**Hand-over after the visit: greenhouse pipe-rail tube lifter**

The customer is a service contractor that clears and refits greenhouses at crop change and builds its own field equipment. It wants 30 machines a year for its crews, built and repaired in its own workshop.

Each path has a heating rail: two 51 mm pipes at 425 or 440 mm centres, with their tops 163 mm above the floor. Today four people lift the rail by hand, hang it on wires and change the floor film. They want a wheeled, battery-powered lifting vehicle that one person pushes along the path while the rail stays in place.

- Load on one lift: 250 kg, both pipes together. It must stay up if power fails.
- The pipes' undersides must hang at least 350 mm above the floor.
- Nobody reaches under a raised pipe.
- Full travel of the lifting gear within 25 s. 50 lifts on one charge.
- 24 V, to suit their chargers. The lifting drive may draw 350 W at most.
- At most 1.0 m wide, 2.8 m long and 1.8 m high, and 120 kg.
- At the end of a path two people swing the machine round by hand, lifting one end with no more than 200 N each.
- People will lean on it: 200 N in any direction at the top must neither tip nor bend it.
- Loose crop strings hang to about 1.2 m above the floor and must not snag on the machine's upper part.
- An emergency stop within reach at either end.
- Wet floors, mist and fertiliser. No hosing down.

Cost aim: about €4,000 in parts and labour per machine. Crews must be able to change worn parts with ordinary tools.

**Design reasoning**

**1. What the rail allows**

The pipes' undersides are 112 mm above the floor, and the gap between them is 374 mm at 425 centres. The film goes where the rail stands, so nothing may stay on that strip. A scissor jack would have to fold below 112 mm, open to over 350 mm and then stand on the film. A trolley on the pipes cannot lift its own track. I choose a portal on floor wheels that straddles the rail and lifts from above.

The load is 250 × 9.81 = 2,453 N, or 1,226 N per pipe.

**2. A hook that goes down narrow and lifts wide**

A flat beam, 550 long and 10 thick, goes down lengthwise between the pipes, turns 90 degrees beneath them and rises with both. At the bottom its upturned tips are 103 above the floor, so they pass 9 under the pipes. The tips keep the pipes from sliding off at either spacing.

The straps hold the beam 91.5 each side of its middle. At 440 centres the moment is 1,226 × (220 − 91.5) = 158 N m. The plain section is 26 deep, which gives 140 MPa in S355.

**3. Hoisting 916 mm from under a low deck**

Only 137 mm lies between the gearbox and the top of the stowed beam. A telescopic mast in that space would need seven or more stages. Two polyester straps carry the load instead, and lazy tongs keep the hook from spinning. The links are 256 between pivots. At full reach each of the four steps is 249 high, so the tongs stop short of straight and can fold again.

Each strap has a breaking strength of 10 kN, about eight times its load; seven is usual for webbing. Eight turns lie on each drum and 5.6 run off, so over two always remain.

**4. The 350 W limit sets the speed**

- At hanging height the strap pulls at a radius of 25.2 mm: 2,453 × 0.0252 = 62 N m, plus about 2.5 N m for the hook, its guide and the roller frames that ride up on the pipes, so 64 N m in all.
- A size 050 worm gearmotor, 80:1, is rated at 65 N m. Its motor gives 1.6 × 80 × 0.53 = 68 N m.
- At 19 rpm the load rises at about 50 mm/s. That takes 127 W at the drums and 127 / 0.53 = 240 W at the motor shaft, so a 250 W motor has only 4 % in hand on an assumed efficiency; 100:1 should widen that, to be measured. It should draw about 14 A, or 336 W at 24 V.
- A spring-applied brake of 1.5 N m holds 1.5 × 80 = 120 N m at the drums, without counting on worm friction.
- The drum shaft is C45. Where it steps down to 20 mm it sees 1,226 × 47 mm = 58 N m, or 73 MPa in bending.

**5. Turning the hook by hand**

The winch hangs on a spindle in two sealed 6205 bearings, and a lever turns it between rubber buffers. A second motor would need its own drive and limits, and the cost aim rules it out. A greased rubber ring adds drag so that the setting stays.

Sensors at both ends of the turn act on the hoist's up circuit. With the beam along the rail the hook may rise fully; square across, only to hanging height; in between, not at all.

**6. Rollers that follow the pipes up**

Four acetal rollers steer the machine along the rail. Fixed rollers would block the lift, so each axle hangs on two swing arms 541 long. They rise 33 degrees when the rail is hung. The flanges stand outside the pipes and clear a 440 rail by about 1.7 a side. Screws in the arms set the roller height.

**7. A portal that people lean on**

The frame is S355 tube, 35 square; the side rails have 1.5 walls to save mass. The load hangs 25 mm off the swivel's axis, so one of the two deck bearers takes more than the other. With payload, winch head and battery box, a side rail at deck height sees 741 N × 365 mm = 271 N m, or 132 MPa.

The pieces add up to 108 kg, or 1,059 N. A 200 N push at hoop height (1,582) tips sideways with 316 N m when level. If it also lifts the near side, wheels under the legs would face 350 N m and resist with 1,059 N × 0.3325 = 352 N m, which leaves no margin. Outside the legs, at 395 from the middle, they give 418 N m against 356 N m.

A hoop with a point at each end runs round the battery box. It is 840 wide against 764 for the deck beams with their plugs, so it spreads hanging strings before they reach the deck. With 200 N down on a point, each side tube sees 74 N m, or 76 MPa. The points reach 254 beyond the grips at head height, so people lift from beside the handles, and foam caps 6 thick cover both points.

An emergency stop on the end of the deck would sit about 0.65 m in from the hoop's point, nearly an arm's length. So one hangs under each point on a bracket of 3 mm sheet, 32 behind the cap's face. Both are in series with the handset's.

Lifting one end at the leg would take 265 N per person. Handles put the grips 926 from the middle: 1,059 × 492.5 / 1,418.5 = 368 N, or 184 N each.

**8. Power and wiring**

Two sealed 12 V 18 Ah batteries sit in series in the box on the deck. One cycle moves the hook about 1.95 m in 38 s. At 15 A throughout, that is 0.16 Ah. Counting on 10 Ah at this current gives about 60 lifts.

The motor cable hangs in a bow and the limit switch's cable in a loop, which give the slack for the 90-degree turn. The head's leads end in keyed plugs under the box floor. A plunger switch and a geared cam switch both end the upward stroke. A current sensor stops the lift at 125 % of rated load.

**How the pieces are made**

At 30 a year no die or mould pays, and that also serves the cost aim. Whether the customer's workshop can laser-cut, coat and etch, or must order that in, has to be asked.

- Frame tubes, posts, handles, braces, bosses: sawn, drilled where needed, welded. The hoop is bent tube.
- Gussets, panels, swing arms, links, hook beam, lugs, hangers, winch and stop brackets: laser-cut steel, bent where needed. Keep bends simple and running holes reamable.
- Box: folded aluminium base under a folded stainless cover.
- Axles, spindle, swivel housing, drums, rollers, sleeves, spacers: turned; drums and drum shaft also milled.
- Frame and red moving steel: powder coated after welding, with threads and running holes masked. Small fittings: zinc plated.
- Control board: etched and assembled.
- Bought: gearmotor, wheels, bearings, straps, batteries, switchgear, sensors, handset, plugs, hoop caps, fasteners.

**Order of assembly**

1. Weld both side frames flat, join them with beams and bearers, add swivel plate, posts, hoop, stop brackets; coat, then glue on the hoop's caps.
2. Fit wheels, then the swing frames built on the bench.
3. Screw in the swivel housing with its lower bearing and outer spacer.
4. Build the winch head on the bench, lift it in, add inner spacer and upper bearing, and tighten the spindle nut.
5. Hang the tongs, then the hook; bolt on the strap eyes.
6. Fit the wired box base, plug in the head, strap in the batteries, set the cams, screw on the stop buttons, tie their cables under the hoop, close the cover.

For service, the spindle nut is reached through a capped 60 mm hole in the box floor, and the whole head comes down. A strap comes off after one bolt and its clamp plates at the hook, and the end washer and one pin at the drum; at the rear drum the cam switch has to come off first.

**Check against the brief**

| Target | Verdict |
|---|---|
| 250 kg | Missed on overload, otherwise to be tested: about 64 of the gearbox's 65 N m at hanging height, almost no margin. The overload limit lets 1.25 × 64 = 80 N m through, so it takes a heavier gearbox rated above that. How its larger case fits over the tongs has to be worked out; at 100:1 full travel takes 22 s |
| Holds without power | Met: 120 against 64 N m |
| Underside 350 mm | Met: 396 mm |
| No reaching under | Met for hooking on and lifting: the hook goes down between the pipes and is turned from the lever; hanging the wires is to be tested, with a rod that passes them under the pipe |
| Full travel in 25 s | Met at 80:1: about 18 s. To be timed at 100:1: about 22 s |
| 50 lifts per charge | To be tested: about 60 estimated |
| 24 V, 350 W | Missed: about 14 A estimated at full load is 336 W at 24 V but 357 W at 25.5 V; an overload can draw 17 A, or 434 W, before the lift cuts out. The cut-out must drop to 13.5 A, or 344 W at the 25.5 V of full batteries, which has to wait for the 100:1 gearbox, as full load at 80:1 already draws 14 A. At 100:1 full load should draw about 14 × 80 / 100 = 11 A, to be measured. Ask the customer whether their chargers suit sealed lead-acid batteries and the 5 A socket |
| 1.0 × 2.8 × 1.8 m | Met: 900 × 2,470 × 1,601 mm |
| 120 kg | To be weighed: 108 kg estimated, and the heavier gearbox and brakes on top |
| One person pushes it | Not shown: the force to start and push the machine on a wet floor, with the heavier gearbox and brakes fitted, has to be measured before release |
| 200 N per person | Met at 108 kg: 184 N. To be weighed with the heavier gearbox and brakes: 200 N is reached at 117 kg, so they may add 9 kg |
| 200 N at the top | To be tested with the wheels held: at 108 kg it tips sideways at about 264 N pushed level, and at about 235 N if the push also lifts the near side. A push slanting up at a hoop point tips it endways at 1,059 × 0.4925 / 2.34 = 223 N; below 97 kg that would fall under 200 N. Bending: 76 MPa in the hoop's S235 tubes with 200 N down on a point; posts and legs under a sideways push are still to be worked out |
| Both pipe spacings | Met at nominal size: the flanges clear a 440 rail by about 1.7 a side, and the hook's tips start 7.5 outside its pipes. How far real rails stray must be measured; beyond 3.3 in all, the flanges must move out |
| Strings | To be tested |
| Stop at either end | Met: a fixed button under each of the hoop's points, 1,235 − 1,203 = 32 mm in from the cap's face. The handset gets carried about, so its button only comes on top |
| Wet use | To be tested: sealed bearings and plugs, but the box cover has no gasket and needs one if mist gets in. The gearmotor, isolator, charge socket and lamps have no IP rating in their order texts and must be ordered with one |
| Ordinary tools | Met for screwed parts; the pressed-in bearings also need a puller |
| €4,000 | Not costed; served by the hand swivel, bought gearmotor, and sawn and laser-cut parts |

Weak spots to mend:

- Nothing senses a slack strap or a load on one pipe only. The operator must see both pipes on the beam. One-sided load slackens a strap, so a slack switch on each must stop the hoist and then let it run only the other way. Where a feeler can ride on each strap, as its coil grows and shrinks, has to be worked out.
- The wheels have no brakes. All four need parking brakes, or it rolls away when leaned on: two carry only about 530 N between them and can slide on a wet floor at 200 N. How the brakes grip a wet wheel, and how one person sets all four, has to be worked out.

The model that follows has no slack switches, no brakes, and neither the heavier gearbox nor the lower cut-out that goes with it. All of them hold up its release.

design.py (build123d, millimetres) builds the pieces and their assembly, and ends with product, the parts list, where each made piece names the folder of its shop programs. Its other words: bodies: what moves as one, the first standing still; joins: how the copies of a body hold; joints: a tree, each at 0 in the pose drawn; stops: copies that meet at the end of a range; loops: pins that close a linkage; couples: gears, screws, belts and cables; followers: pushed along until they touch; rolls: how it runs on the floor; cables: drawn only; order: each copy with the way it comes from, and how far; show: about six seconds of the product at work; along: threaded on before the wire is fixed; carries: the load of its use; yearly: how many are made in a year; spec: the ratings, loads, sizes and flows of such a product; drives: what moves each axis; tools: tool points with their payload; unit: two parts of one bought reducer or screw; tolerances: datums, sizes and fits that matter, by piece. Part 1 of 4:

FILE: design.py
"""Greenhouse pipe-rail lifter: a wheeled portal with a swivelling strap winch, lazy tongs and a cross hook."""
from math import asin, atan2, cos, degrees, hypot, pi, radians, sin, sqrt, tan

from build123d import *


# ---------------------------------------------------------------- sizes: portal
EDGE = 0.3  # cut edges that a hand meets are broken by so much
TUBE, TUBE_WALL, RAIL_WALL, TUBE_R = 35, 2, 1.5, 3
FRAME_W, FRAME_L = 700, 1020
LEG_X, LEG_Y = (FRAME_W - TUBE) / 2, (FRAME_L - TUBE) / 2
LEG_Z, DECK_Z = 140, 1360
DECK_TOP = DECK_Z + TUBE
CROSS_L, RAIL_L, BEARER_L = 760, FRAME_L - 2 * TUBE, FRAME_W - 2 * TUBE
LOWER_RAIL_TOP, UPPER_RAIL_TOP = 205, 530
BEARER_Y = 110
DRAIN_D, DRAIN_END = 5, 40  # vents and drains in the undersides of closed tubes
GUSSET_T, GUSSET_R, GUSSET_W, GUSSET_H, GUSSET_LAP, GUSSET_TIP = 2, 160, 160, 184, 8, 7
PANEL_T, PANEL_Z, PANEL_TOP, PANEL_R = 1.2, 180, 660, 230
EAR_L, EAR_Z = 120, (356, 435, 625, 650)
ARCH_T, ARCH_R, ARCH_Z, ARCH_LAP = 2, 82, 1390, 10
LEDGE_T, LEDGE_W, LEDGE_LIP, LEDGE_PLAY, HANDSET_Z = 2, 100, 12, 2, 1428  # the parked handset stands on a ledge
POST, POST_WALL, POST_LEAN, POST_X, POST_DRAIN_Z, CAP_T = 30, 1.5, 9, 364.5, 15, 2
HOOP, HOOP_WALL, HOOP_Z, HOOP_W, HOOP_SIDE, HOOP_BEND_R, HOOP_CAP_T = 25, 1.5, 1570, 840, 840, 75, 6
HOOP_X, POST_H = (HOOP_W - HOOP) / 2, HOOP_Z - CAP_T - DECK_TOP
POST_L = POST_H / cos(radians(POST_LEAN))
HANDLE_D, HANDLE_WALL, HANDLE_L, HANDLE_X, HANDLE_Z = 20, 3, 468, 329, 580
GRIP_D, GRIP_BORE, GRIP_L, GRIP_END = 26, 19.4, 110, 3
BRACE_W, BRACE_T, BRACE_L, BRACE_SLOPE = 20, 6, 156, 30

# ---------------------------------------------------------------- sizes: running gear
B6004, B6205 = (20, 42, 12, 27), (25, 52, 15, 33.6)  # bore, outside, width, inner ring
SEAT_PLAY = 0.02  # off a shaft under a standing inner ring
WHEEL_D, WHEEL_W, WHEEL_X, RIM_D, HUB_W = 320, 70, 395, 204, 60
WHEEL_Z, TREAD_BLOCKS = WHEEL_D / 2, 30
STUB_D, STUB_COLLAR_D, STUB_THREAD, STUB_THREAD_L = 20, 25, 16, 26
STUB_COLLAR_L, STUB_SEAT_L = WHEEL_X - HUB_W / 2 - FRAME_W / 2, HUB_W - 1
AXLE_D, AXLE_Y, AXLE_Z, AXLE_SHOULDER = 25, 470, 203, 125
AXLE_THREAD, AXLE_TAP_L, SUNK_HEAD_D = 6, 16, 13.44  # ISO 10642 screws lie flush in the arms, 8 from the frame
ROLLER_D, ROLLER_L, ROLLER_X, FLANGE_D, FLANGE_T, FLANGE_CONE, ROLLER_FILLET = 80, 106, 147, 125, 6, 3, 16  # for 51 mm pipe at 425 or 440 centres
ROLLER_RECESS, ROLLER_GRIP, ROLLER_PLAY = 3, 0.1, 0.2
HUB_BORE, RELIEF_D, RELIEF_L = 26, 36, 1.5  # in rollers and wheels the bore centres the spacer, and a relief frees each inner ring
ARM_X, ARM_T, ARM_BEND_R, ARM_SWING = 301, 6, 8, 95
PIVOT_Y, PIVOT_THREAD, BOSS_D, BOSS_L, BOSS_TAP_L = 50, 10, 28, 40, 20
PIVOT_Z, BOSS_X = UPPER_RAIL_TOP + BOSS_D / 2, ARM_X + ARM_T + 1.5
ARM_TIP, ARM_KNEE = (AXLE_Y - PIVOT_Y, AXLE_Z - PIVOT_Z), (72, -27)
ARM_EYE_R, ARM_KNEE_R, ARM_TIP_R, ARM_BUSH_D, PIVOT_D = 18, 22, 17, 14, 12
TAB_FROM, TAB_W, TAB_TOP, TAB_L, TAB_SCREW = 50, 40, 22, 45, 32
STUD_D, STUD_L, STUD_R, STUD_ANGLE, TAIL_L, TAIL_W = 10, 18, 38, -68, 47, 14  # upper stop of an arm
AXLE_L, AXLE_COLLAR_L = 2 * ARM_X - 1, ROLLER_X + ROLLER_RECESS - AXLE_SHOULDER
SPACER_D, SPACER_BORE = 25, 20.5
ROLLER_SPACER_L = ROLLER_L - 2 * ROLLER_RECESS - 2 * B6004[2]
AXLE_SLEEVE_L = ARM_X - (ROLLER_X + ROLLER_L - ROLLER_RECESS)

# ---------------------------------------------------------------- sizes: swivel and winch
YAW, SWIVEL_TURN = 22, 90
PLATE_T, PLATE_L, PLATE_W, PLATE_EAR = 6, 140, 2 * BEARER_Y - TUBE, (-135, 22)
HOUSING_D, HOUSING_Z, HOUSING_L, HOUSING_LIP, HOUSING_LIP_D = 70, 1335, 57, 5, 46
HOUSING_FLANGE_D, HOUSING_FLANGE_T, HOUSING_PCD, HOUSING_SEAT_D = 108, 10, 90, 51.98
HOUSING_FLANGE_Z = DECK_Z + PLATE_T - HOUSING_Z
SWIVEL_SPACER_L = HOUSING_L - HOUSING_LIP - 2 * B6205[2]
INNER_SPACER, OUTER_SPACER = (32, 25.2), (51.8, 45)
BRACKET_T, BRACKET_R, BRACKET_W, BRACKET_TOP, BRACKET_Z, BRACKET_RELIEF_R = 5, 5, 116, 1321, 1252, 44
SPINDLE_FLANGE_T, SPINDLE_PCD, SPINDLE_COLLAR_D, SPINDLE_THREAD, SPINDLE_THREAD_L = 10, 50, 32, 20, 31
SPINDLE_COLLAR_Z, SPINDLE_SEAT_Z = HOUSING_Z + HOUSING_LIP - BRACKET_TOP, HOUSING_Z + HOUSING_L - 1 - BRACKET_TOP
DRAG_RING, DRAG_SEAT, DRAG_SPIGOT = (69, 58.5, 4.8), 60, 2.5  # outside, bore and height of the free ring, which goes in greased
DRUM_Z, WORM_DROP, GEAR_RATIO = 1217, 50, 80  # worm gearbox size 050
CASE_W, CASE_T, CASE_UP, CASE_DOWN, CASE_EDGE, HOLLOW_L = 120, 86, 60, 84, 1.5, 92
BRACKET_INSIDE = CASE_T + 0.6  # the bolts draw the legs home
CASE_Z = DRUM_Z - CASE_DOWN
BOLT_X, BOLT_Z, TIE_Z, TIE_D, TIE_EDGE = 42, 1268, 1291, 16, 1
MOTOR_D, MOTOR_X, MOTOR_L = 85, 68, 132
SHAFT_D, DRUM_BORE, SHAFT_FILLET, SHAFT_TAP_L = 25, 20, 1.5, 22
GEAR_KEY, DRUM_KEY, KEY_L, KEY_Y = (8, 7, 4, 3.3), (6, 6, 3.5, 2.8), 45, 76  # DIN 6885: width, height, depth in the shaft and in the hub
SHAFT_THREAD, SHAFT_PITCH, SHAFT_THREAD_L, SPIGOT_D, SPIGOT_L, FLAT_L, FLAT_DEPTH = 16, 1.5, 14, 10, 29, 7, 1  # the rear end drives the cam switch
DRUM_D, DRUM_CORE_D, DRUM_HUB_L, CHEEK_T, DRUM_GAP = 110, 40, 29, 3, 27
END_WASHER_D, END_WASHER_T = 30, 4
DRUM_L = DRUM_HUB_L + 2 * CHEEK_T + DRUM_GAP
SHAFT_END = HOLLOW_L / 2 + DRUM_L - 1
SPIGOT_Y = SHAFT_END + SHAFT_THREAD_L
ANCHOR_D, ANCHOR_L, ANCHOR_HOLE, ANCHOR_HOLE_L, ANCHOR_R = 5, 36, 5.1, 36.5, 15.5  # the end washer shuts the pin in
POCKET_W, POCKET_L, POCKET_R, POCKET_FLOOR = 12, DRUM_GAP - 0.4, 5, 12  # the strap's eye lies sunk in the core, under the turns
STRAP_W, STRAP_T, COIL_PITCH, COIL_TURNS = 25, 1, 1.05, 8
COIL_R = DRUM_CORE_D / 2 + COIL_TURNS * COIL_PITCH
STRAP_Y = HOLLOW_L / 2 + DRUM_HUB_L + CHEEK_T + DRUM_GAP / 2
LEVER_T, LEVER_Z, LEVER_D, LEVER_L, LEVER_ROOT, LEVER_SLOT, FLAG_X, FLAG_W, FLAG_TOP = 8, 1261, 16, 160, -112, 26, -112, 18, 1348
LEVER_Y = BRACKET_INSIDE / 2 + BRACKET_T
STOP_T, STOP_W, STOP_H, BUFFER_D, BUFFER_L, BUFFER_Z, BUFFER_X = 5, 32, 74, 16, 10, (1326, 1300), 108
SWIVEL_SENSOR, SWIVEL_SENSOR_SEAT, SWIVEL_SENSOR_HOLES = (30, 18, 10), 6.5, [(-9, s * 5) for s in (-1, 1)]
SWIVEL_SENSORS = {"along": (FLAG_X - 6, LEVER_Y + LEVER_T / 2), "across": (LEVER_Y - 2, BEARER_Y)}  # over the flag at each end of the swivel's turn
CLIP_T, CLIP_W, CLIP_RISE, LEAD_D = 1.6, 16, 15, 9  # the limit switch's lead and its clip
SENSOR_PLATE_T, SENSOR_PLATE_Y, SENSOR_PLATE_Z, SENSOR_PLATE_HOLES = 2, (-43, 85), (1236, 1277), ((-30, 1260), (30, 1260))
CAM_D, CAM_L, CAM_Y, CAM_HUB_D, CAM_HUB_L, CAM_QUILL_D, CAM_OUTLET = 58, 54, 131, 20, 9, 14, (37, 20)  # geared cam limit switch behind the rear drum
TETHER_AT, TETHER_T, TETHER_W, TETHER_ARM_Y = (30, 1260), 1.5, 36, 62  # an arm of the sensor plate keeps its case from turning
FLAT_Y = CAM_Y - CAM_HUB_L / 2

# ---------------------------------------------------------------- sizes: lazy tongs and hook
TONGS_X, TONGS_TOP, TONGS_STEP, LINK_L, LIFT = -25, 1094, 20, 256, 916
PIPE_D, RAISED = 51, 600  # the rail is hung this far below the stowed hook, where the tongs fold and unfold between its pipes
TONGS_SPAN, TONGS_ANGLE = sqrt(LINK_L**2 - TONGS_STEP**2), degrees(asin(TONGS_STEP / LINK_L))
TONGS_BOTTOM = TONGS_TOP - 4 * TONGS_STEP
LINK_T, LINK_END_R, LINK_WAIST_R, LINK_WAIST, SHIM_T, LINK_PLAY = 4, 16, 19, 85, 1, 0.5
PIN_D, PIN_PLAY, PIN_BORE, PIN_EDGE, LINK_BOLT_HOLE = 12, 0.06, 8.2, 0.3, 8.4
SHORT_PIN_L = LINK_T + 2 * SHIM_T + LINK_PLAY
LONG_PIN_L = SHORT_PIN_L + 2 * (LINK_T + SHIM_T + LINK_PLAY)
HANGER_T, HANGER_R, HANGER_W, HANGER_DROP, HANGER_FOOT, HANGER_SCREW = 4, 4, 36, 15, 43, (9, 34)
STRIP_T, STRIP_W, STRIP_SLOPE, STRIP_SLOT, STRIP_END = 3, 16, 12, (-22, 52), 62  # along the strip, from the top pivot
SWITCH_HOLES, SWITCH_RISE = (-83, -67), 14
STRIKER = (-46, 8)  # on the front cross link, from its centre
STRIKER_REST = (56, 2.5)  # on the upper right link, from the top pivot: a second stud meets the strip, so that the plunger can't tilt the tongs away
BEAM_T, BEAM_L, BEAM_Z, BEAM_TOP, TIP_TOP, TIP_W = 10, 550, 970, 996, 1019, 22
HORN_Y, HORN_TOP = (66, 128), 1015
LUG_T, LUG_R, LUG_RISE, LUG_DROP, LUG_PLAY = 4, 17, TONGS_BOTTOM - BEAM_TOP, 16, 0.4
LUG_FLOAT, LUG_STEP = 0.6, 3  # steps on the beam space the lugs, a little wider than the sleeve between them
BAR_D, BAR_L, BAR_Z = 12, 27.4, HORN_TOP + LUG_RISE  # the sewn eye of each strap sits on a sleeve, on a bolt through two lugs
PIVOT_GAP, BAR_GAP = LONG_PIN_L + LUG_FLOAT, BAR_L + LUG_FLOAT
CLAMP_T, CLAMP_L, CLAMP_W, CLAMP_Z, CLAMP_SCREW_Y = 6, 50, 20, 1061, 17  # the plates only shut the throat of the eye
SEAM_L = 60  # stitched length of an eye
FOOT, FOOT_Y, FOOT_Z, FOOT_L, FOOT_SCREW_Z = 25, -127, 918, 95, (982, 1002)

# ---------------------------------------------------------------- sizes: battery box
COVER_T, COVER_R, COVER_TOP, COVER_Z, COVER_TOP_W, COVER_SLOPE = 1, 1.5, 1576, 1412, 438, 20
COVER_L = 600
NOTCH_X, NOTCH_W, NOTCH_TOP, WINDOW_W, WINDOW_TOP = 220, 24, 1427, 300, 1472
TRAY_T, TRAY_R, TRAY_L, TRAY_SIDE_TOP, TRAY_FRONT_TOP, TRAY_REAR_TOP = 2, 2, 595, 1445, 1435, 1485
FLOOR_Z, COVER_SCREW_Y, COVER_SCREW_Z, TRAY_SCREW_X = DECK_TOP + TRAY_T, 230, 1428, 255
INLET_Z, PANEL_ROW_Z, ISOLATOR_X, CHARGE_X, LAMP_X, HANDSET_GLAND_X, STOP_GLAND_X = 1415, 1440, 105, 40, (-15, -40, -65), -115, -138
ISOLATOR_D, ISOLATOR_L, ISOLATOR_FLANGE, ISOLATOR_SCREW, ISOLATOR_STUD = 41, 34, (76, 48, 5), 30, 12  # M6 studs, with room for ring lugs and a socket
BATTERY, BATTERY_Y, PAD_T, HOLD_T, HOLD_W, HOLD_FOOT = (181, 77, 167), 125, 6, 1.5, 40, 24  # 12 V 18 Ah case
BATTERY_PLAY, PAD_W, CRADLE_W, CRADLE_LIP, BATTERY_Z = 4, 20, 64, 28, FLOOR_Z + HOLD_T  # foam pads take up the play, squeezed by a third
HOLD_HALF, HOLD_TOP = BATTERY[1] / 2 + BATTERY_PLAY, BATTERY[2] + BATTERY_PLAY
HOLD_SCREW = HOLD_HALF + HOLD_FOOT - 9
SOCKETS = {"motor": (96, 25, 20), "switch": (-92, -62, 16), "cams": (76, 205, 16)}  # x, y and thread; the head's leads plug in under the floor
COUPLINGS, SOCKET_FLANGE, SOCKET_NOSE = {20: (20, 26, 63), 16: (12, 20, 50)}, 4, 10  # by the socket's thread: coupling thread, plug diameter and length
ELBOW_DROP, ELBOW_REACH, ELBOW_WAY, SOCKET_FLAT = 55, 45, -100, 9  # the motor's angled plug leads its cable off level, and a flat in the floor's hole keeps it pointing so
SWIVEL_GLANDS = {"along": (-165, 79), "across": (-45, 195)}
SWITCHGEAR = {"fuse": (165, -185, 40), "current": (205, -185, 40), "reverser": (190, -20, 52), "contactor": (190, 172, 32), "branches": (128, 172, 30)}  # x, y, half the screw pitch
BOARD_L, BOARD_W, BOARD_T, BOARD_CORNER, BOARD_X, BOARD_INSET, STANDOFF_L = 130, 90, 1.6, 3, -185, 5, 10
BOARD_HOLES = [(i * (BOARD_L / 2 - BOARD_INSET), j * (BOARD_W / 2 - BOARD_INSET)) for i in (-1, 1) for j in (-1, 1)]
PLUGS = {"supply": (46, -36), "coils": (24, -36), "cams": (-3, -36), "switch": (-27, -36), "amps": (-46, -36),
         "stop": (-49, 36), "handset": (-32, 36), "along": (-10, 36), "lamps": (15, 36), "across": (41, 36)}  # on the board, no two alike
SPINDLE_HOLE = 60
STOP_BOX, STOP_BOX_Y, STOP_BOX_Z, STOP_BOX_SCREW, STOP_RING_D, LID_INSET, LID_SINK = (80, 64, 48), 1130, HOOP_Z - 42, 28, 52, 6, 3  # one under each point of the hoop
STOP_BRACKET_T = 3
LID_SCREWS = [(i * (STOP_BOX[0] / 2 - LID_INSET), j * (STOP_BOX[1] / 2 - LID_INSET), STOP_BOX[2] - LID_SINK) for i in (-1, 1) for j in (-1, 1)]

# ---------------------------------------------------------------- sizes: standard parts
CLEAR = {3: 3.4, 4: 4.5, 5: 5.5, 6: 6.6, 8: 9}
PITCH = {3: 0.5, 4: 0.7, 5: 0.8, 6: 1, 8: 1.25, 10: 1.5, 16: 2, 20: 2.5}
FLATS = {6: 10, 8: 13, 12: 18, 16: 24, 20: 30}
WASHER = {6: (6.4, 12, 1.6), 8: (8.4, 16, 1.6), 16: (17, 30, 3), 20: (21, 37, 3)}
CLINCH_HOLE, STANDOFF_HOLE, RIVET_NUT_HOLE = 6.4, 4.2, 9

X, Y, Z = Vector(1, 0, 0), Vector(0, 1, 0), Vector(0, 0, 1)
UP = (Align.CENTER, Align.CENTER, Align.MIN)
DOWN = (Align.CENTER, Align.CENTER, Align.MAX)
CUT = Mode.SUBTRACT


# ---------------------------------------------------------------- sketches and stock shapes
def polar(r, angle):
    return r * cos(radians(angle)), r * sin(radians(angle))


def taper(*circles):
    """A bar through circles (x, y, r), with straight flanks from each to the next."""
    with BuildSketch(mode=Mode.PRIVATE) as s:
        for (ax, ay, ar), (bx, by, br) in zip(circles, circles[1:]):
            way, lean = degrees(atan2(by - ay, bx - ax)), degrees(asin((ar - br) / hypot(bx - ax, by - ay)))
            a, b = Vector(ax, ay), Vector(bx, by)
            with BuildLine():
                Line(a + polar(ar, way - 90 + lean), b + polar(br, way - 90 + lean))
                ThreePointArc(b + polar(br, way - 90 + lean), b + polar(br, way), b + polar(br, way + 90 - lean))
                Line(b + polar(br, way + 90 - lean), a + polar(ar, way + 90 - lean))
                ThreePointArc(a + polar(ar, way + 90 - lean), a - polar(ar, way), a + polar(ar, way - 90 + lean))
            make_face()
    return s.sketch


def outline(*points):
    """A closed outline through (x, y), or (x, y, radius) at a rounded corner."""
    corners = [p[:2] for p in points]
    turn = sum(a[0] * b[1] - a[1] * b[0] for a, b in zip(corners, corners[1:] + corners[:1]))
    with BuildSketch(mode=Mode.PRIVATE) as s:
        Polygon(*(corners if turn > 0 else corners[::-1]), align=None)
        for x, y, r in (p for p in points if len(p) == 3):
            fillet(s.vertices().sort_by_distance((x, y, 0))[0], r)
    return s.sketch


def folded(points, t, r):
    """The section of bent sheet whose middle runs through points, with inside radius r."""
    points = [Vector(p) for p in points]
    ways = [(b - a).normalized() for a, b in zip(points, points[1:])]
    sides = []
    for side in (1, -1):
        row = []
        for p, a, b in zip(points, ways[:1] + ways, ways + ways[-1:]):
            q, left = p + Z.cross(a + b) * (side * t / 2 / (1 + a.dot(b))), a.cross(b).Z
            row.append((q.X, q.Y) if abs(left) < 1e-6 else (q.X, q.Y, r if left * side > 0 else r + t))
        sides.append(row)
    return outline(*sides[0], *sides[1][::-1])


def box_section(size, wall):
    with BuildSketch(mode=Mode.PRIVATE) as s:
        RectangleRounded(size, size, TUBE_R)
        RectangleRounded(size - 2 * wall, size - 2 * wall, TUBE_R - wall, mode=CUT)
    return s.sketch


def mitred(section, length, start, end):
    with BuildPart(mode=Mode.PRIVATE) as p:
        extrude(section, amount=2 * length, both=True)
        split(bisect_by=Plane((0, 0, 0), z_dir=(-sin(radians(start)), 0, cos(radians(start)))), keep=Keep.TOP)
        split(bisect_by=Plane((0, 0, length), z_dir=(-sin(radians(end)), 0, cos(radians(end)))), keep=Keep.BOTTOM)
    return p.part


def revolved(*points):
    """A round body about Z from its half section (r, z), or (r, z, radius)."""
    section = outline(*points)
    with BuildPart(mode=Mode.PRIVATE) as p:
        with BuildSketch(Plane.XZ):
            add(section)
        revolve(axis=Axis.Z)
    return p.part


def ring(d, bore, length, edge=0):
    with BuildPart(mode=Mode.PRIVATE) as p:
        Cylinder(d / 2, length, align=UP)
        if edge:
            chamfer(p.edges().filter_by(GeomType.CIRCLE), edge)
        if bore:
            Cylinder(bore / 2, length, align=UP, mode=CUT)
    return p.part


def blind_hole(d, depth, z, way):
    """Half section of a tapped hole from the face z along way, with its drilling below, from mouth to axis."""
    core, drilled = (d - PITCH[d]) / 2, depth + 3 * PITCH[d]
    return [(d / 2, z), (d / 2, z + way * depth), (core, z + way * depth), (core, z + way * drilled), (0, z + way * (drilled + 0.6 * core))]


def drained_tube(length, wall=TUBE_WALL):
    with BuildPart(mode=Mode.PRIVATE) as p:
        extrude(box_section(TUBE, wall), amount=length)
        chamfer(p.faces().filter_by(Plane.XY).edges(), EDGE)
        with Locations(*[Plane((0, 0, z), z_dir=-X) for z in (DRAIN_END, length - DRAIN_END)]):
            Cylinder(DRAIN_D / 2, TUBE, align=UP, mode=CUT)
    return p.part


# ---------------------------------------------------------------- portal
def make_leg():
    with BuildPart() as p:
        extrude(box_section(TUBE, TUBE_WALL), amount=DECK_Z - LEG_Z)
        chamfer(p.faces().filter_by(Plane.XY).edges(), EDGE)
        with Locations(Plane((0, 0, WHEEL_Z - LEG_Z), z_dir=X)):
            Cylinder(STUB_D / 2, TUBE, mode=CUT)
    return p.part


def make_cross_beam():
    with BuildPart() as p:
        add(drained_tube(CROSS_L))
    return p.part


def make_side_rail():
    with BuildPart() as p:
        add(drained_tube(RAIL_L, RAIL_WALL))
    return p.part


def make_bearer():
    with BuildPart() as p:
        add(drained_tube(BEARER_L))
        with Locations(*[Plane((0, 0, BEARER_L / 2 + s * TRAY_SCREW_X), z_dir=X) for s in (-1, 1)]):
            Cylinder(RIVET_NUT_HOLE / 2, TUBE, align=UP, mode=CUT)
        with Locations(*[Plane((0, BEARER_Y - y, BEARER_L / 2 + x), z_dir=-X) for x, y in SWIVEL_SENSOR_SCREWS["across"]]):
            Cylinder(1.5, TUBE, align=UP, mode=CUT)
    return p.part


def make_gusset():
    rise = sqrt(GUSSET_R**2 - (TUBE + GUSSET_R - GUSSET_W) ** 2)
    spring, tip = (TUBE, -GUSSET_TIP - rise), (GUSSET_W, -GUSSET_TIP)
    with BuildPart() as p:
        with BuildSketch():
            with BuildLine():
                Polyline(tip, (GUSSET_W, GUSSET_LAP), (TUBE + GUSSET_LAP + 2, GUSSET_LAP), (TUBE + 2, 0), (0, 0), (0, -GUSSET_H), (TUBE, -GUSSET_H), spring)
                RadiusArc(spring, tip, GUSSET_R)
            make_face()
        extrude(amount=GUSSET_T, dir=Z)
    return p.part


def make_side_panel(edge=EDGE):
    end, inner, horn = FRAME_L / 2, RAIL_L / 2, PANEL_TOP + PANEL_R + 10
    half = [(end, PANEL_Z), (end, EAR_Z[0], 10), (end + EAR_L, EAR_Z[1], 15), (end + EAR_L, EAR_Z[2], 15), (end, EAR_Z[3], 10),
            (end, horn), (inner, horn), (inner, PANEL_TOP, PANEL_R)]
    shape = outline(*half, *[(-q[0], *q[1:]) for q in half[::-1]])
    with BuildPart() as p:
        extrude(shape, amount=PANEL_T)
        if edge:
            chamfer(p.faces().filter_by(Plane.XY).edges(), edge)
    return p.part


def make_arch_plate():
    with BuildPart() as p:
        with BuildSketch():
            Circle(ARCH_R)
            with Locations((0, DECK_TOP - ARCH_LAP - ARCH_Z)):
                Rectangle(2 * ARCH_R, ARCH_R, align=(Align.CENTER, Align.MAX), mode=CUT)
        extrude(amount=ARCH_T)
    return p.part


def make_handset_ledge():
    """Its edge at y = 0 is welded to the arch plate."""
    t, lip = LEDGE_T, HANDSET[2] + LEDGE_PLAY + LEDGE_T / 2
    with BuildPart() as p:
        with BuildSketch(Plane.YZ):
            add(folded([(0, t / 2), (lip, t / 2), (lip, t + LEDGE_LIP)], t, t))
        extrude(amount=LEDGE_W / 2, both=True)
        fillet(p.edges().filter_by(Axis.Y).group_by(Axis.Z)[-1], 4)
    return p.part


def make_hoop_post():
    with BuildPart() as p:
        add(mitred(box_section(POST, POST_WALL), POST_L, POST_LEAN, POST_LEAN))
        with Locations(Plane((0, 0, POST_DRAIN_Z), z_dir=-X)):
            Cylinder(DRAIN_D / 2, POST, align=UP, mode=CUT)
    return p.part


def make_post_cap():
    with BuildPart() as p:
        with BuildSketch():
            RectangleRounded(POST, POST, TUBE_R)
        extrude(amount=CAP_T)
    return p.part


def make_hoop_half():
    section = box_section(HOOP, HOOP_WALL)
    with BuildPart() as p:
        with BuildLine() as path:
            FilletPolyline((HOOP_X, 0), (HOOP_X, HOOP_SIDE), (0, HOOP_SIDE + HOOP_X), (-HOOP_X, HOOP_SIDE), (-HOOP_X, 0), radius=HOOP_BEND_R)
        with BuildSketch(Plane((HOOP_X, 0, 0), x_dir=X, z_dir=Y)):
            add(section)
        sweep(path=path.line)
        with Locations(*[(s * HOOP_X, DRAIN_END, 0) for s in (-1, 1)]):
            Cylinder(DRAIN_D / 2, HOOP, align=DOWN, mode=CUT)
    return p.part


def make_hoop_cap():
    """Over the bend at the hoop's point, whose centre is at the origin; its underside is at z = 0."""
    r = HOOP_BEND_R + HOOP / 2
    with BuildPart() as p:
        with BuildSketch():
            with BuildLine():
                inner, outer = [CenterArc((0, 0), size, 45, 90) for size in (HOOP_BEND_R, r + HOOP_CAP_T)]
                Line(inner @ 0, outer @ 0)
                Line(inner @ 1, outer @ 1)
            make_face()
        extrude(amount=HOOP + 2 * HOOP_CAP_T)
        fillet(p.edges(), 4)
        with Locations((0, 0, HOOP_CAP_T)):
            Cylinder(r + 0.1, HOOP, align=UP, mode=CUT)
    return p.part


def make_stop_bracket():
    """In the hoop half's x and y; its top at z = 0 is welded under the hoop."""
    t, tip, drop = STOP_BRACKET_T, HOOP_SIDE + HOOP_X, HOOP_Z - STOP_BOX_Z
    back, front = STOP_BOX_Y - 40, STOP_BOX_Y - 3 * t
    with BuildPart() as p:
        with BuildSketch():
            add(outline((back - tip, back), (tip - back, back), (tip - front, front), (front - tip, front)))
        extrude(amount=-t)
        with BuildSketch(Plane.YZ):
            add(folded([(back, -t / 2), (STOP_BOX_Y - t / 2, -t / 2), (STOP_BOX_Y - t / 2, -drop - STOP_BOX[1] / 2)], t, t))
        extrude(amount=STOP_BOX[0] / 2, both=True)
        fillet(p.edges().filter_by(Axis.Y).group_by(Axis.Z)[0], 5)
        with Locations(*[Plane((s * STOP_BOX_SCREW, STOP_BOX_Y, -drop), z_dir=Y) for s in (-1, 1)]):
            Cylinder(CLEAR[5] / 2, t, align=DOWN, mode=CUT)
    return p.part


def make_handle():
    with BuildPart() as p:
        add(ring(HANDLE_D, HANDLE_D - 2 * HANDLE_WALL, HANDLE_L))
    return p.part


def make_handle_brace():
    with BuildSketch() as bar:
        Rectangle(BRACE_T, BRACE_W)
    with BuildPart() as p:
        add(mitred(bar.sketch, BRACE_L, -BRACE_SLOPE, 90 - BRACE_SLOPE))
    return p.part


def make_grip():
    r, bore = GRIP_D / 2, GRIP_BORE / 2
    return revolved((bore, 0), (r + 0.5, 0, 1), (r + 0.5, 6), (r - 0.5, 8), (r - 0.5, GRIP_L - 12), (r, GRIP_L - 10), (r, GRIP_L, 3), (0, GRIP_L), (0, GRIP_L - GRIP_END), (bore, GRIP_L - GRIP_END))


def make_tube_plug():
    with BuildPart() as p:
        with BuildSketch():
            RectangleRounded(TUBE, TUBE, TUBE_R)
        extrude(amount=2)
        with BuildSketch():
            RectangleRounded(TUBE - 2 * TUBE_WALL, TUBE - 2 * TUBE_WALL, TUBE_R - TUBE_WALL)
            RectangleRounded(TUBE - 8, TUBE - 8, 1, mode=CUT)
        extrude(amount=-14)
    return p.part


# ---------------------------------------------------------------- running gear
def stub_axle_section():
    r, collar, seat, tip = STUB_D / 2 - 0.1, STUB_COLLAR_D / 2, (B6004[0] - SEAT_PLAY) / 2, STUB_THREAD / 2
    a = STUB_COLLAR_L
    b = a + STUB_SEAT_L
    c = b + STUB_THREAD_L
    return [(0, -TUBE), (r - 1, -TUBE), (r, 1 - TUBE), (r, 0), (collar, 0), (collar, a), (seat, a), (seat, b - 0.5), (seat - 0.5, b), (tip, b), (tip, c - 1.5), (tip - 1.5, c), (0, c)]


def make_stub_axle():
    return revolved(*stub_axle_section())


def make_tyre():
    r, w = WHEEL_D / 2, WHEEL_W / 2
    with BuildPart() as p:
        add(revolved((RIM_D / 2, 12 - w), (RIM_D / 2 + 18, -w, 20), (r, -w, 30), (r, w, 30), (RIM_D / 2 + 18, w, 20), (RIM_D / 2, w - 12)))
        for z, root in ((-14, r - 5), (-4.5, r - 3.5), (4.5, r - 3.5), (14, r - 5)):
            with Locations((0, 0, z - 1.25)):
                add(ring(WHEEL_D + 2, 2 * root, 2.5), mode=CUT)
        for side in (-1, 1):
            with BuildSketch(Plane.XY.offset(side * 17)):
                with PolarLocations(r, TREAD_BLOCKS, start_angle=90 * (side + 1) / TREAD_BLOCKS + 3):
                    Rectangle(24, 5)
            extrude(amount=side * w, mode=CUT)
    return p.part


def make_rim():
    r, w, hub, seat, step = RIM_D / 2, WHEEL_W / 2 - 12, HUB_W / 2, (B6004[1] - ROLLER_GRIP) / 2, HUB_W / 2 - B6004[2]
    half = [(HUB_BORE / 2, step - RELIEF_L), (RELIEF_D / 2, step - RELIEF_L), (RELIEF_D / 2, step), (seat, step), (seat, hub), (27, hub), (27, 2, 4), (r - 4, 2, 4), (r - 4, w), (r, w)]
    with BuildPart() as p:
        add(revolved(*half, *[(q[0], -q[1], *q[2:]) for q in half[::-1]]))
        with PolarLocations(r / 2 + 11, 6):
            Box(r - 26, 4, 2 * w - 8)
        with PolarLocations(r / 2 + 14, 6, start_angle=30):
            Cylinder(17, 10, mode=CUT)
    return p.part


def make_pivot_boss():
    return revolved(*blind_hole(PIVOT_THREAD, BOSS_TAP_L, 0, 1), (0, BOSS_L), (BOSS_D / 2, BOSS_L), (BOSS_D / 2, 0))


def make_stop_stud():
    return ring(STUD_D, 0, STUD_L)


def make_swing_arm(edge=EDGE):
    """Pivot at the origin. The tail meets the stop stud; the bent tab carries the screw that sets the roller height."""
    tail = polar(TAIL_L - TAIL_W / 2, STUD_ANGLE - degrees(asin((TAIL_W + STUD_D) / 2 / STUD_R)) - ARM_SWING)
    plate = taper((*tail, TAIL_W / 2), (0, 0, TAIL_W / 2)) + taper((0, 0, ARM_EYE_R), (*ARM_KNEE, ARM_KNEE_R), (*ARM_TIP, ARM_TIP_R))
    tab = folded([(ARM_KNEE[1], ARM_T / 2), (TAB_TOP - ARM_T / 2, ARM_T / 2), (TAB_TOP - ARM_T / 2, TAB_L)], ARM_T, ARM_BEND_R)
    with BuildPart() as p:
        with BuildSketch():
            add(plate)
        extrude(amount=ARM_T, dir=Z)
        with BuildSketch(Plane.YZ.offset(TAB_FROM)):
            add(tab)
        extrude(amount=TAB_W, dir=X)
        fillet(p.edges().filter_by(Axis.Y).group_by(Axis.Z)[-1].filter_by(lambda e: e.length < TAB_W), 6)
        if edge:  # all round both faces, but not along the bend
            chamfer([e for e in p.edges() if abs(e.length - ARM_T) > 0.01 and abs(e.length - TAB_W) > 0.01], edge)
        Cylinder(ARM_BUSH_D / 2, ARM_T, align=UP, mode=CUT)
        with Locations((*ARM_TIP, ARM_T)):
            CounterSinkHole(CLEAR[AXLE_THREAD] / 2, SUNK_HEAD_D / 2, counter_sink_angle=90)
        with Locations(Plane((TAB_FROM + TAB_W / 2, TAB_TOP, TAB_SCREW), z_dir=Y)):
            Cylinder(4, ARM_T, align=DOWN, mode=CUT)
    return p.part


def make_swing_arm_mirrored(edge=EDGE):
    with BuildPart() as p:
        add(mirror(make_swing_arm(edge), about=Plane.YZ, mode=Mode.PRIVATE))
    return p.part


def roller_axle_end():
    seat, end = (B6004[0] - SEAT_PLAY) / 2, AXLE_L / 2
    return [(AXLE_D / 2, AXLE_SHOULDER), (seat, AXLE_SHOULDER), (seat, end - 1), (seat - 1, end)]


def make_roller_axle():
    half = roller_axle_end() + blind_hole(AXLE_THREAD, AXLE_TAP_L, AXLE_L / 2, -1)
    return revolved(*half, *[(r, -z) for r, z in half[::-1]])


def roller_seat(face, way, play=0):
    """Half section of a bearing seat and its relief, from the roller's face inward."""
    seat, floor = (B6004[1] - ROLLER_GRIP) / 2, face + way * (ROLLER_RECESS + B6004[2] + play)
    return [(seat + 1, face), (seat, face + way), (seat, floor), (RELIEF_D / 2, floor), (RELIEF_D / 2, floor + way * RELIEF_L), (HUB_BORE / 2, floor + way * RELIEF_L)]


def make_roller():
    r = ROLLER_D / 2
    return revolved((r - 1, 0), (r, 1), (r, ROLLER_L - FLANGE_T - FLANGE_CONE, ROLLER_FILLET), (FLANGE_D / 2, ROLLER_L - FLANGE_T), (FLANGE_D / 2, ROLLER_L - 1), (FLANGE_D / 2 - 1, ROLLER_L),
                    *roller_seat(ROLLER_L, -1, ROLLER_PLAY), *roller_seat(0, 1)[::-1])


def make_axle_collar():
    return ring(SPACER_D, SPACER_BORE, AXLE_COLLAR_L)


def make_roller_spacer():
    return ring(SPACER_D, SPACER_BORE, ROLLER_SPACER_L)


def make_axle_sleeve():
    return ring(SPACER_D, SPACER_BORE, AXLE_SLEEVE_L)


def make_arm_bush():
    return revolved((PIVOT_D / 2 + 0.03, -1), (10, -1), (10, 0), (ARM_BUSH_D / 2, 0), (ARM_BUSH_D / 2, 8), (PIVOT_D / 2 + 0.03, 8))


def make_shoulder_screw():
    with BuildPart() as p:
        add(revolved((0, -26), (4.3, -26), (5, -25.3), (5, -10), (PIVOT_D / 2, -10), (PIVOT_D / 2, 0), (9, 0), (9, 8), (8, 9), (0, 9)))
        with BuildSketch(Plane.XY.offset(9)):
            RegularPolygon(3, 6, major_radius=False)
        extrude(amount=-5, mode=CUT)
    return p.part


# ---------------------------------------------------------------- swivel
def make_swivel_plate():
    side, edge, ear_x, ear_y = PLATE_L / 2, PLATE_W / 2, *PLATE_EAR
    shape = outline((side, -edge), (side, edge), (ear_x, edge), (ear_x, ear_y, 5), (-side, ear_y, 10), (-side, -edge))
    with BuildPart() as p:
        with BuildSketch():
            add(shape)
            Circle(HOUSING_D / 2 + 0.3, mode=CUT)
            with Locations(*SWIVEL_SENSOR_SCREWS["along"]):
                Circle(1.5, mode=CUT)
            with PolarLocations(HOUSING_PCD / 2, 4, start_angle=45):
                Circle(3, mode=CUT)
        extrude(amount=PLATE_T)
    return p.part


def make_swivel_stop():
    shape = outline((-STOP_W / 2, 0), (-STOP_W / 2, -STOP_H, 12), (STOP_W / 2, -STOP_H, 12), (STOP_W / 2, 0))
    with BuildPart() as p:
        with BuildSketch():
            add(shape)
            with Locations(*[(0, z - DECK_Z) for z in BUFFER_Z]):
                Circle(CLEAR[5] / 2, mode=CUT)
        extrude(amount=STOP_T)
    return p.part


def make_swivel_sensor():
    """Against the deck at z = 0; it looks along +z at the flag."""
    with BuildPart() as p:
        Box(*SWIVEL_SENSOR, align=UP)
        fillet(p.edges().filter_by(Axis.Z), 1)
        with Locations((0, 0, SWIVEL_SENSOR[2])), Locations(*SWIVEL_SENSOR_HOLES):
            CounterBoreHole(CLEAR[3] / 2, 3, SWIVEL_SENSOR[2] - SWIVEL_SENSOR_SEAT)
    return p.part


def make_cable_clip():
    """Its screw hole at the origin; the cable runs along y."""
    r = LEAD_D / 2 + CLIP_T
    with BuildPart() as p:
        with BuildSketch(Plane.XZ):
            with Locations((-CLIP_W / 2, 0)):
                Rectangle(CLIP_W / 2 + CLIP_RISE, CLIP_T, align=Align.MIN)
            with Locations((CLIP_RISE, r)):
                Circle(r)
                Circle(LEAD_D / 2, mode=CUT)
        extrude(amount=CLIP_W / 2, both=True)
        Cylinder(LINK_BOLT_HOLE / 2, CLIP_T, align=UP, mode=CUT)
    return p.part


def make_buffer():
    return revolved((2.5, 0), (BUFFER_D / 2, 0), (BUFFER_D / 2, BUFFER_L, 2), (0, BUFFER_L), (0, 6.5), (2.5, 6.5))


def make_swivel_housing():
    r, seat, spigot, top = HOUSING_D / 2, HOUSING_SEAT_D / 2, DRAG_SEAT / 2, HOUSING_FLANGE_Z + HOUSING_FLANGE_T
    with BuildPart() as p:
        add(revolved((HOUSING_LIP_D / 2, -DRAG_SPIGOT), (spigot - 0.5, -DRAG_SPIGOT), (spigot, 0.5 - DRAG_SPIGOT), (spigot, 0), (r - 0.5, 0), (r, 0.5), (r, HOUSING_FLANGE_Z), (HOUSING_FLANGE_D / 2, HOUSING_FLANGE_Z), (HOUSING_FLANGE_D / 2, top), (r, top),
                     (r, HOUSING_L - 0.5), (r - 0.5, HOUSING_L), (seat + 0.5, HOUSING_L), (seat, HOUSING_L - 0.5), (seat, HOUSING_LIP), (HOUSING_LIP_D / 2, HOUSING_LIP)))
        with Locations((0, 0, top)), PolarLocations(HOUSING_PCD / 2, 4, start_angle=45):
            Hole(CLEAR[6] / 2)
    return p.part


def spindle_section():
    r, seat, tip, end = HOUSING_D / 2, (B6205[0] - SEAT_PLAY) / 2, SPINDLE_THREAD / 2, SPINDLE_SEAT_Z + SPINDLE_THREAD_L
    return [(0, 0), (r, 0), (r, SPINDLE_FLANGE_T), (SPINDLE_COLLAR_D / 2, SPINDLE_FLANGE_T), (SPINDLE_COLLAR_D / 2, SPINDLE_COLLAR_Z), (seat, SPINDLE_COLLAR_Z),
            (seat, SPINDLE_SEAT_Z - 1), (seat - 1, SPINDLE_SEAT_Z), (tip, SPINDLE_SEAT_Z), (tip, end - 1.8), (tip - 1.8, end), (0, end)]


def make_swivel_spindle():
    with BuildPart() as p:
        add(revolved(*spindle_section()))
        with PolarLocations(SPINDLE_PCD / 2, 4, start_angle=45):
            Cylinder(4, SPINDLE_FLANGE_T, align=UP, mode=CUT)
    return p.part


def make_inner_spacer():
    return ring(*INNER_SPACER, SWIVEL_SPACER_L)


def make_outer_spacer():
    return ring(*OUTER_SPACER, SWIVEL_SPACER_L)


# ---------------------------------------------------------------- winch
def make_winch_bracket():
    """Top face at z = 0."""
    leg, low = (BRACKET_INSIDE + BRACKET_T) / 2, BRACKET_Z - BRACKET_TOP
    section = folded([(-leg, low), (-leg, -BRACKET_T / 2), (leg, -BRACKET_T / 2), (leg, low)], BRACKET_T, BRACKET_R)
    with BuildPart() as p:
        with BuildSketch(Plane.YZ):
            add(section)
        extrude(amount=BRACKET_W / 2, both=True)
        fillet(p.edges().filter_by(Axis.Y).group_by(Axis.Z)[0], 6)
        with BuildSketch(Plane.XZ):
            with Locations((0, DRUM_Z - BRACKET_TOP)):
                Circle(BRACKET_RELIEF_R)
            with Locations(*[(s * BOLT_X, z - BRACKET_TOP) for s in (-1, 1) for z in (BOLT_Z, TIE_Z)]):
                Circle(CLEAR[8] / 2)
        extrude(amount=CASE_T, both=True, mode=CUT)
        with PolarLocations(SPINDLE_PCD / 2, 4, start_angle=45):
            Hole(CLEAR[8] / 2, BRACKET_T)
    return p.part


def make_tie_bar():
    r = TIE_D / 2
    return revolved(*blind_hole(8, SHAFT_TAP_L, 0, 1), *blind_hole(8, SHAFT_TAP_L, CASE_T, -1)[::-1], (r - TIE_EDGE, CASE_T), (r, CASE_T - TIE_EDGE), (r, TIE_EDGE), (r - TIE_EDGE, 0))


def make_lever_plate():
    """Drawn at its height under the deck: the flag stands up between the stops, the rod lies in the slot."""
    left, right, half, root = FLAG_X - FLAG_W / 2, FLAG_X + FLAG_W / 2, LEVER_D / 2 + 0.2, LEVER_ROOT - LEVER_SLOT
    low, high = LEVER_Z - 15, LEVER_Z + 15
    shape = outline((root, low, 2), (-BOLT_X - 18, low, 5), (-BOLT_X - 10, BOLT_Z - 12, 5), (12 - BOLT_X, BOLT_Z - 12, 5), (12 - BOLT_X, TIE_Z + 13, 5), (-BOLT_X - 14, TIE_Z + 13, 5),
                    (-BOLT_X - 30, high + 4, 8), (right, high + 4, 8), (right, FLAG_TOP, 5), (left, FLAG_TOP, 5), (left, high, 5), (root, high, 2),
                    (root, LEVER_Z + half), (LEVER_ROOT, LEVER_Z + half), (LEVER_ROOT, LEVER_Z - half), (root, LEVER_Z - half))
    with BuildPart() as p:
        with BuildSketch():
            add(shape)
            with Locations((-BOLT_X, BOLT_Z), (-BOLT_X, TIE_Z)):
                Circle(CLEAR[8] / 2, mode=CUT)
        extrude(amount=LEVER_T)
    return p.part


def make_lever_rod():
    return revolved((0, 0), (LEVER_D / 2, 0), (LEVER_D / 2, LEVER_L), *blind_hole(8, SHAFT_TAP_L, LEVER_L, -1))


def make_lever_knob():
    return revolved((0, -14), (4, -14), (4, 0), (12, 0, 1.5), (12, 7, 3), (7, 7), (6, 15, 2), (0, 15))


def make_sensor_plate():
    """In the head's x, y and height, on the gear case's side. An arm reaches over the rear drum and down to the cam switch's tether."""
    t, (front, rear), (low, top), (x, z) = SENSOR_PLATE_T, SENSOR_PLATE_Y, SENSOR_PLATE_Z, TETHER_AT
    wall, roof, knee = (CASE_W + t) / 2, top - t / 2, top - 4 * t
    shape = outline((front, low, 4), (rear, low, 4), (rear, knee), (TETHER_ARM_Y - 2 * t, knee), (TETHER_ARM_Y - 2 * t, top, 4), (front, top, 4))
    with BuildPart() as p:
        with BuildSketch(Plane.YZ.offset(CASE_W / 2)):
            add(shape)
            with Locations(*SENSOR_PLATE_HOLES):
                Circle(CLEAR[6] / 2, mode=CUT)
        extrude(amount=t, dir=X)
        with BuildSketch(Plane.XZ.offset(-TETHER_ARM_Y)):
            add(folded([(wall, knee), (wall, roof), (x - TETHER_W / 2, roof)], t, t))
        extrude(amount=rear - TETHER_ARM_Y, dir=Y)
        with BuildSketch(Plane.YZ.offset(x)):
            add(folded([(rear, roof), (CAM_Y - t / 2, roof), (CAM_Y - t / 2, z - 10)], t, t))
        extrude(amount=TETHER_W / 2, both=True)
        with Locations(Plane((x, CAM_Y, z), z_dir=Y)):
            Cylinder(CLINCH_HOLE / 2, t, align=DOWN, mode=CUT)
    return p.part


def make_cam_switch():
    """Its case rides on its own hub, along z; a flat spring tethers it."""
    r, tether = CAM_D / 2, (TETHER_AT[0], DRUM_Z - TETHER_AT[1])
    with BuildPart() as p:
        with BuildSketch():
            add(taper((0, 0, r / 2), (*tether, 8)))
            with Locations(tether):
                Circle(CLEAR[5] / 2, mode=CUT)
        extrude(amount=TETHER_T, dir=Z)
        add(revolved((0, 0), (r, 0), (r, CAM_L / 3), (r - 0.5, CAM_L / 3 + 0.5), (r, CAM_L / 3 + 1), (r, CAM_L, 4), (0, CAM_L)))
        with Locations(Plane((0, 0, CAM_OUTLET[0]), z_dir=-X)):
            Cylinder(8, r + CAM_OUTLET[1], align=UP)
        Cylinder(CAM_QUILL_D / 2 + 0.05, SPIGOT_L - CAM_HUB_L + 3, align=UP, mode=CUT)
    return p.part


def make_cam_switch_hub():
    """The case's face is at z = 0; the set screw lies along x."""
    bore, end = SPIGOT_D / 2, SPIGOT_L - CAM_HUB_L + 2
    with BuildPart() as p:
        add(revolved((bore, 0.5 - CAM_HUB_L), (bore + 0.5, -CAM_HUB_L), (CAM_HUB_D / 2, -CAM_HUB_L), (CAM_HUB_D / 2, -0.5), (CAM_QUILL_D / 2, -0.5), (CAM_QUILL_D / 2, end), (bore, end)))
        with Locations(Plane((0, 0, FLAT_Y - CAM_Y), z_dir=X)):
            Cylinder(2, CAM_HUB_D, align=UP, mode=CUT)
    return p.part


def drum_seat(way):
    """Half section from the end of the gearbox's seat to the end of a drum's."""
    r, seat, step = (SHAFT_D - SEAT_PLAY) / 2, (DRUM_BORE - SEAT_PLAY) / 2, HOLLOW_L / 2 - SHAFT_FILLET
    return [(r, way * (step - 0.5)), (r - 0.5, way * step), (seat, way * step, SHAFT_FILLET), (seat, way * (SHAFT_END - 1)), (seat - 1, way * SHAFT_END)]


def drum_shaft_tail():
    r, spigot, end = SHAFT_THREAD / 2, (SPIGOT_D - SEAT_PLAY) / 2, SPIGOT_Y + SPIGOT_L
    return [(r, SHAFT_END), (r, SPIGOT_Y - 1.2), (r - 1.2, SPIGOT_Y), (spigot, SPIGOT_Y), (spigot, end - 0.5), (spigot - 0.5, end)]


KEYS = [(-KEY_Y, DRUM_BORE, DRUM_KEY), (0, SHAFT_D, GEAR_KEY), (KEY_Y, DRUM_BORE, DRUM_KEY)]  # place along the shaft, its diameter there, key


def make_drum_shaft():
    with BuildPart() as p:
        add(revolved(*blind_hole(8, SHAFT_TAP_L, -SHAFT_END, 1)[::-1], *drum_seat(-1)[::-1], *drum_seat(1), *drum_shaft_tail(), (0, SPIGOT_Y + SPIGOT_L)))
        for z, d, (width, height, depth, _) in KEYS:
            with BuildSketch(Plane.YZ.offset(d / 2 - depth)):
                with Locations((0, z)):
                    SlotOverall(KEY_L, width, rotation=90)
            extrude(amount=height, mode=CUT)
        with Locations((SPIGOT_D / 2, 0, FLAT_Y)):
            Box(2 * FLAT_DEPTH, SPIGOT_D, FLAT_L, mode=CUT)
    return p.part


def make_key(size):
    with BuildPart() as p:
        with BuildSketch():
            SlotOverall(KEY_L, size[0])
        extrude(amount=size[1])
    return p.part


def make_drum():
    r, core, bore, inner, outer = DRUM_D / 2, DRUM_CORE_D / 2, DRUM_BORE / 2, DRUM_HUB_L + CHEEK_T, DRUM_L - CHEEK_T
    with BuildPart() as p:
        add(revolved((bore + 0.5, 0), (core - 0.5, 0), (core, 0.5), (core, DRUM_HUB_L), (r, DRUM_HUB_L), (r, inner), (core, inner), (core, outer), (r, outer), (r, DRUM_L), (bore, DRUM_L), (bore, 0.5)))
        Box(bore + DRUM_KEY[3], DRUM_KEY[0], DRUM_L, align=(Align.MIN, Align.CENTER, Align.MIN), mode=CUT)
        with BuildSketch(Plane.YZ.offset(-POCKET_FLOOR)):
            with Locations((0, inner + DRUM_GAP / 2)):
                RectangleRounded(POCKET_W, POCKET_L, POCKET_R)
        extrude(amount=POCKET_FLOOR - core, mode=CUT)
        with Locations((-ANCHOR_R, 0, DRUM_L - ANCHOR_HOLE_L)):
            add(revolved((0, -0.3 * ANCHOR_HOLE), (ANCHOR_HOLE / 2, 0), (ANCHOR_HOLE / 2, ANCHOR_HOLE_L), (0, ANCHOR_HOLE_L)), mode=CUT)
    return p.part


def make_drum_washer():
    return ring(END_WASHER_D, LINK_BOLT_HOLE, END_WASHER_T)

def make_strap_coil():
    start, short, last, eye = 190, 28, 2 * COIL_TURNS - 1, ANCHOR_D / 2 + STRAP_T
    with BuildPart() as p:
        with BuildSketch():
            with BuildLine():
                faces = [[CenterArc(polar(k % 2 * COIL_PITCH / 2, start), DRUM_CORE_D / 2 + k * COIL_PITCH / 2 + face, start + 180 * k, 180 - short * (k == last))
                          for k in range(last + 1)] for face in (0, STRAP_T)]
                Line(faces[0][0] @ 0, faces[1][0] @ 0)
                Line(faces[0][-1] @ 1, faces[1][-1] @ 1)
            make_face()
            with Locations((-ANCHOR_R, -eye)):
                Rectangle((DRUM_CORE_D + STRAP_T) / 2 - ANCHOR_R, STRAP_T, align=(Align.MAX, Align.CENTER))
            with Locations((-ANCHOR_R, 0)):
                Circle(eye)
                Circle(ANCHOR_D / 2, mode=CUT)
        extrude(amount=STRAP_W, dir=Z)
    return p.part


def make_strap_end():
    """From the drum down to its sewn eye on the bar; origin on the beam's middle plane."""
    t, b = STRAP_T, BAR_D / 2
    low, high, drum = CLAMP_Z - CLAMP_W / 2, CLAMP_Z - CLAMP_W / 2 + SEAM_L, -COIL_R - TONGS_X
    with BuildPart() as p:
        with BuildSketch(Plane.XZ):
            add(outline((drum, DRUM_Z), (drum - t, DRUM_Z), (-t, high), (-t, low), (-b - t, BAR_Z + 2), (-b - t, BAR_Z), (b + t, BAR_Z), (b + t, BAR_Z + 2), (t, low), (t, high), (0, high)))
            with Locations((0, BAR_Z)):
                Circle(b + t)
                Circle(b, mode=CUT)
            add(outline((0, low), (-b, BAR_Z + 2), (-b, BAR_Z), (b, BAR_Z), (b, BAR_Z + 2)), mode=CUT)
        extrude(amount=STRAP_W / 2, both=True)
    return p.part


# The gearmotor is one bought unit. Origin on the output axis, which runs along y
WORM_R, WHEEL_R, HOLLOW_D = 12, 37.5, 40
# The case is ordered with these tapped holes for bracket, hangers and sensor plate
CASE_TAPS = ([(8, Vector(s * BOLT_X, j * CASE_T / 2, BOLT_Z - DRUM_Z), -Y * j, 18) for s in (-1, 1) for j in (-1, 1)]
             + [(6, Vector(TONGS_X + s * HANGER_SCREW[0], j * HANGER_SCREW[1], -CASE_DOWN), Z, 14) for s in (-1, 1) for j in (-1, 1)]
             + [(6, Vector(CASE_W / 2, y, z - DRUM_Z), -X, 9) for y, z in SENSOR_PLATE_HOLES])
CASE_SCREWS = [(s * BOLT_X, -71) for s in (-1, 1)]
WORM_AXIS = Plane((0, 0, -WORM_DROP), x_dir=Y, z_dir=X)


def make_gear_case():
    with BuildPart() as p:
        with BuildSketch(Plane.XZ):
            with Locations((0, (CASE_UP - CASE_DOWN) / 2)):
                RectangleRounded(CASE_W, CASE_UP + CASE_DOWN, 8)
        extrude(amount=CASE_T / 2, both=True)
        chamfer(p.faces().filter_by(Axis.Y).edges(), CASE_EDGE)
        for side in (-1, 1):  # cast recesses between the rim and the bearing boss
            with BuildSketch(Plane.XZ.offset(side * CASE_T / 2)):
                with Locations((0, -13)):
                    RectangleRounded(CASE_W - 14, 98, 8)
                Circle(42, mode=CUT)
            extrude(amount=-side * 8, mode=CUT)
            with BuildSketch(Plane.YZ.offset(side * CASE_W / 2)):  # cooling grooves
                with Locations((0, 4)), GridLocations(12, 0, 6, 1):
                    SlotOverall(36 if side < 0 else 22, 6, rotation=90)
            extrude(amount=-side * 4, mode=CUT)
        with Locations(WORM_AXIS.offset(CASE_W / 2)):
            Cylinder(40, MOTOR_X - CASE_W / 2, align=UP)
        with Locations(Plane.XZ):
            Cylinder(WHEEL_R + 6, 36, mode=CUT)
            Cylinder(34, CASE_T, mode=CUT)
        with Locations(WORM_AXIS.offset(-CASE_W / 2 + 5)):
            Cylinder(20, MOTOR_X + CASE_W / 2, align=UP, mode=CUT)
        for d, start, way, depth in CASE_TAPS:
            with Locations(Plane(start, z_dir=way)):
                Cylinder(d / 2, depth, align=UP, mode=CUT)
    return p.part


def make_case_screw():
    with BuildPart() as p:
        Cylinder(5, 5, align=UP)
        with BuildSketch(Plane.XY.offset(5)):
            RegularPolygon(2.5, 6, major_radius=False)
        extrude(amount=-3, mode=CUT)
    return p.part


def make_worm():
    return revolved((0, -52), (8.5, -52), (8.5, -40), (10, -40), (10, -22), (WORM_R, -20), (WORM_R, 20), (10, 22), (10, 42), (8.5, 42), (8.5, 62), (5.5, 62), (5.5, 40), (0, 40))


def make_worm_wheel():
    hub, end = HOLLOW_D / 2, HOLLOW_L / 2
    half = [(SHAFT_D / 2, end - 0.5), (SHAFT_D / 2 + 0.5, end), (hub, end), (hub, 20), (24, 20), (24, 6), (31, 6), (31, 11), (WHEEL_R + 2, 11), (WHEEL_R + 2, 8), (WHEEL_R, 3)]
    with BuildPart() as p:
        add(revolved(*half, *[(r, -z) for r, z in half[::-1]]))
        Box(SHAFT_D / 2 + GEAR_KEY[3], GEAR_KEY[0], HOLLOW_L, align=(Align.MIN, Align.CENTER, Align.CENTER), mode=CUT)
    return p.part


def sealed_bearing(bore, d, width):
    a, b = bore / 2 + (d - bore) / 7, d / 2 - (d - bore) / 7
    return revolved((bore / 2 + 0.02, 0), (a, 0), (a, 0.6), (b, 0.6), (b, 0), (d / 2, 0), (d / 2, width), (b, width), (b, width - 0.6), (a, width - 0.6), (a, width), (bore / 2 + 0.02, width))


def make_lip_seal():
    return revolved((HOLLOW_D / 2 + 0.02, 0), (23, 0), (23, 5), (32, 5), (32, 0), (34, 0), (34, 7), (HOLLOW_D / 2 + 0.02, 7))


BRUSH_Z, BRUSH_ANGLE = MOTOR_L - 18, 45


def make_motor_can():
    """Steel can with both end shields, along z from the flange."""
    r, n = MOTOR_D / 2, MOTOR_L
    with BuildPart() as p:
        add(revolved((7, 0), (r - 1, 0), (r, 1), (r, 11), (r - 0.5, 11.5), (r, 12), (r, n - 7), (r - 0.5, n - 6.5), (r, n - 6), (r, n, 2), (20, n), (18, n + 3), (0, n + 3),
                     (0, n - 1), (13, n - 1), (13, n - 10), (16, n - 10), (16, n - 6), (r - 3, n - 6), (r - 3, 12), (16, 12), (16, 2), (7, 2)))
        with Locations(*[Plane((0, 0, BRUSH_Z), z_dir=polar(1, BRUSH_ANGLE + 90 * k)) for k in range(4)]):
            with Locations((0, 0, r - 6)):
                Cylinder(6, 8, align=UP, mode=CUT)
        with Locations((0, 0, n)), PolarLocations(32, 2):
            Cylinder(4, 3, align=UP)
    return p.part


def make_motor_magnet():
    with BuildPart() as p:
        with BuildSketch(Plane.XZ):
            with Locations((31, 35)):
                Rectangle(MOTOR_D / 2 - 3 - 31, 62, align=Align.MIN)
        revolve(axis=Axis.Z, revolution_arc=70)
    return p.part


def make_armature():
    n = MOTOR_L
    with BuildPart() as p:
        add(revolved((0, -26), (5.5, -26), (5.5, 0), (6, 0), (6, 30), (24, 30, 4), (24, 38), (30.3, 38), (30.3, 94), (24, 94), (24, 102, 6), (8, 102), (8, 106),
                     (15, 106), (15, n - 11), (5, n - 11), (5, n - 2), (0, n - 2)))
        with Locations((0, 0, 38)), PolarLocations(30, 16):
            Box(8, 2, 56, align=UP, mode=CUT)
    return p.part
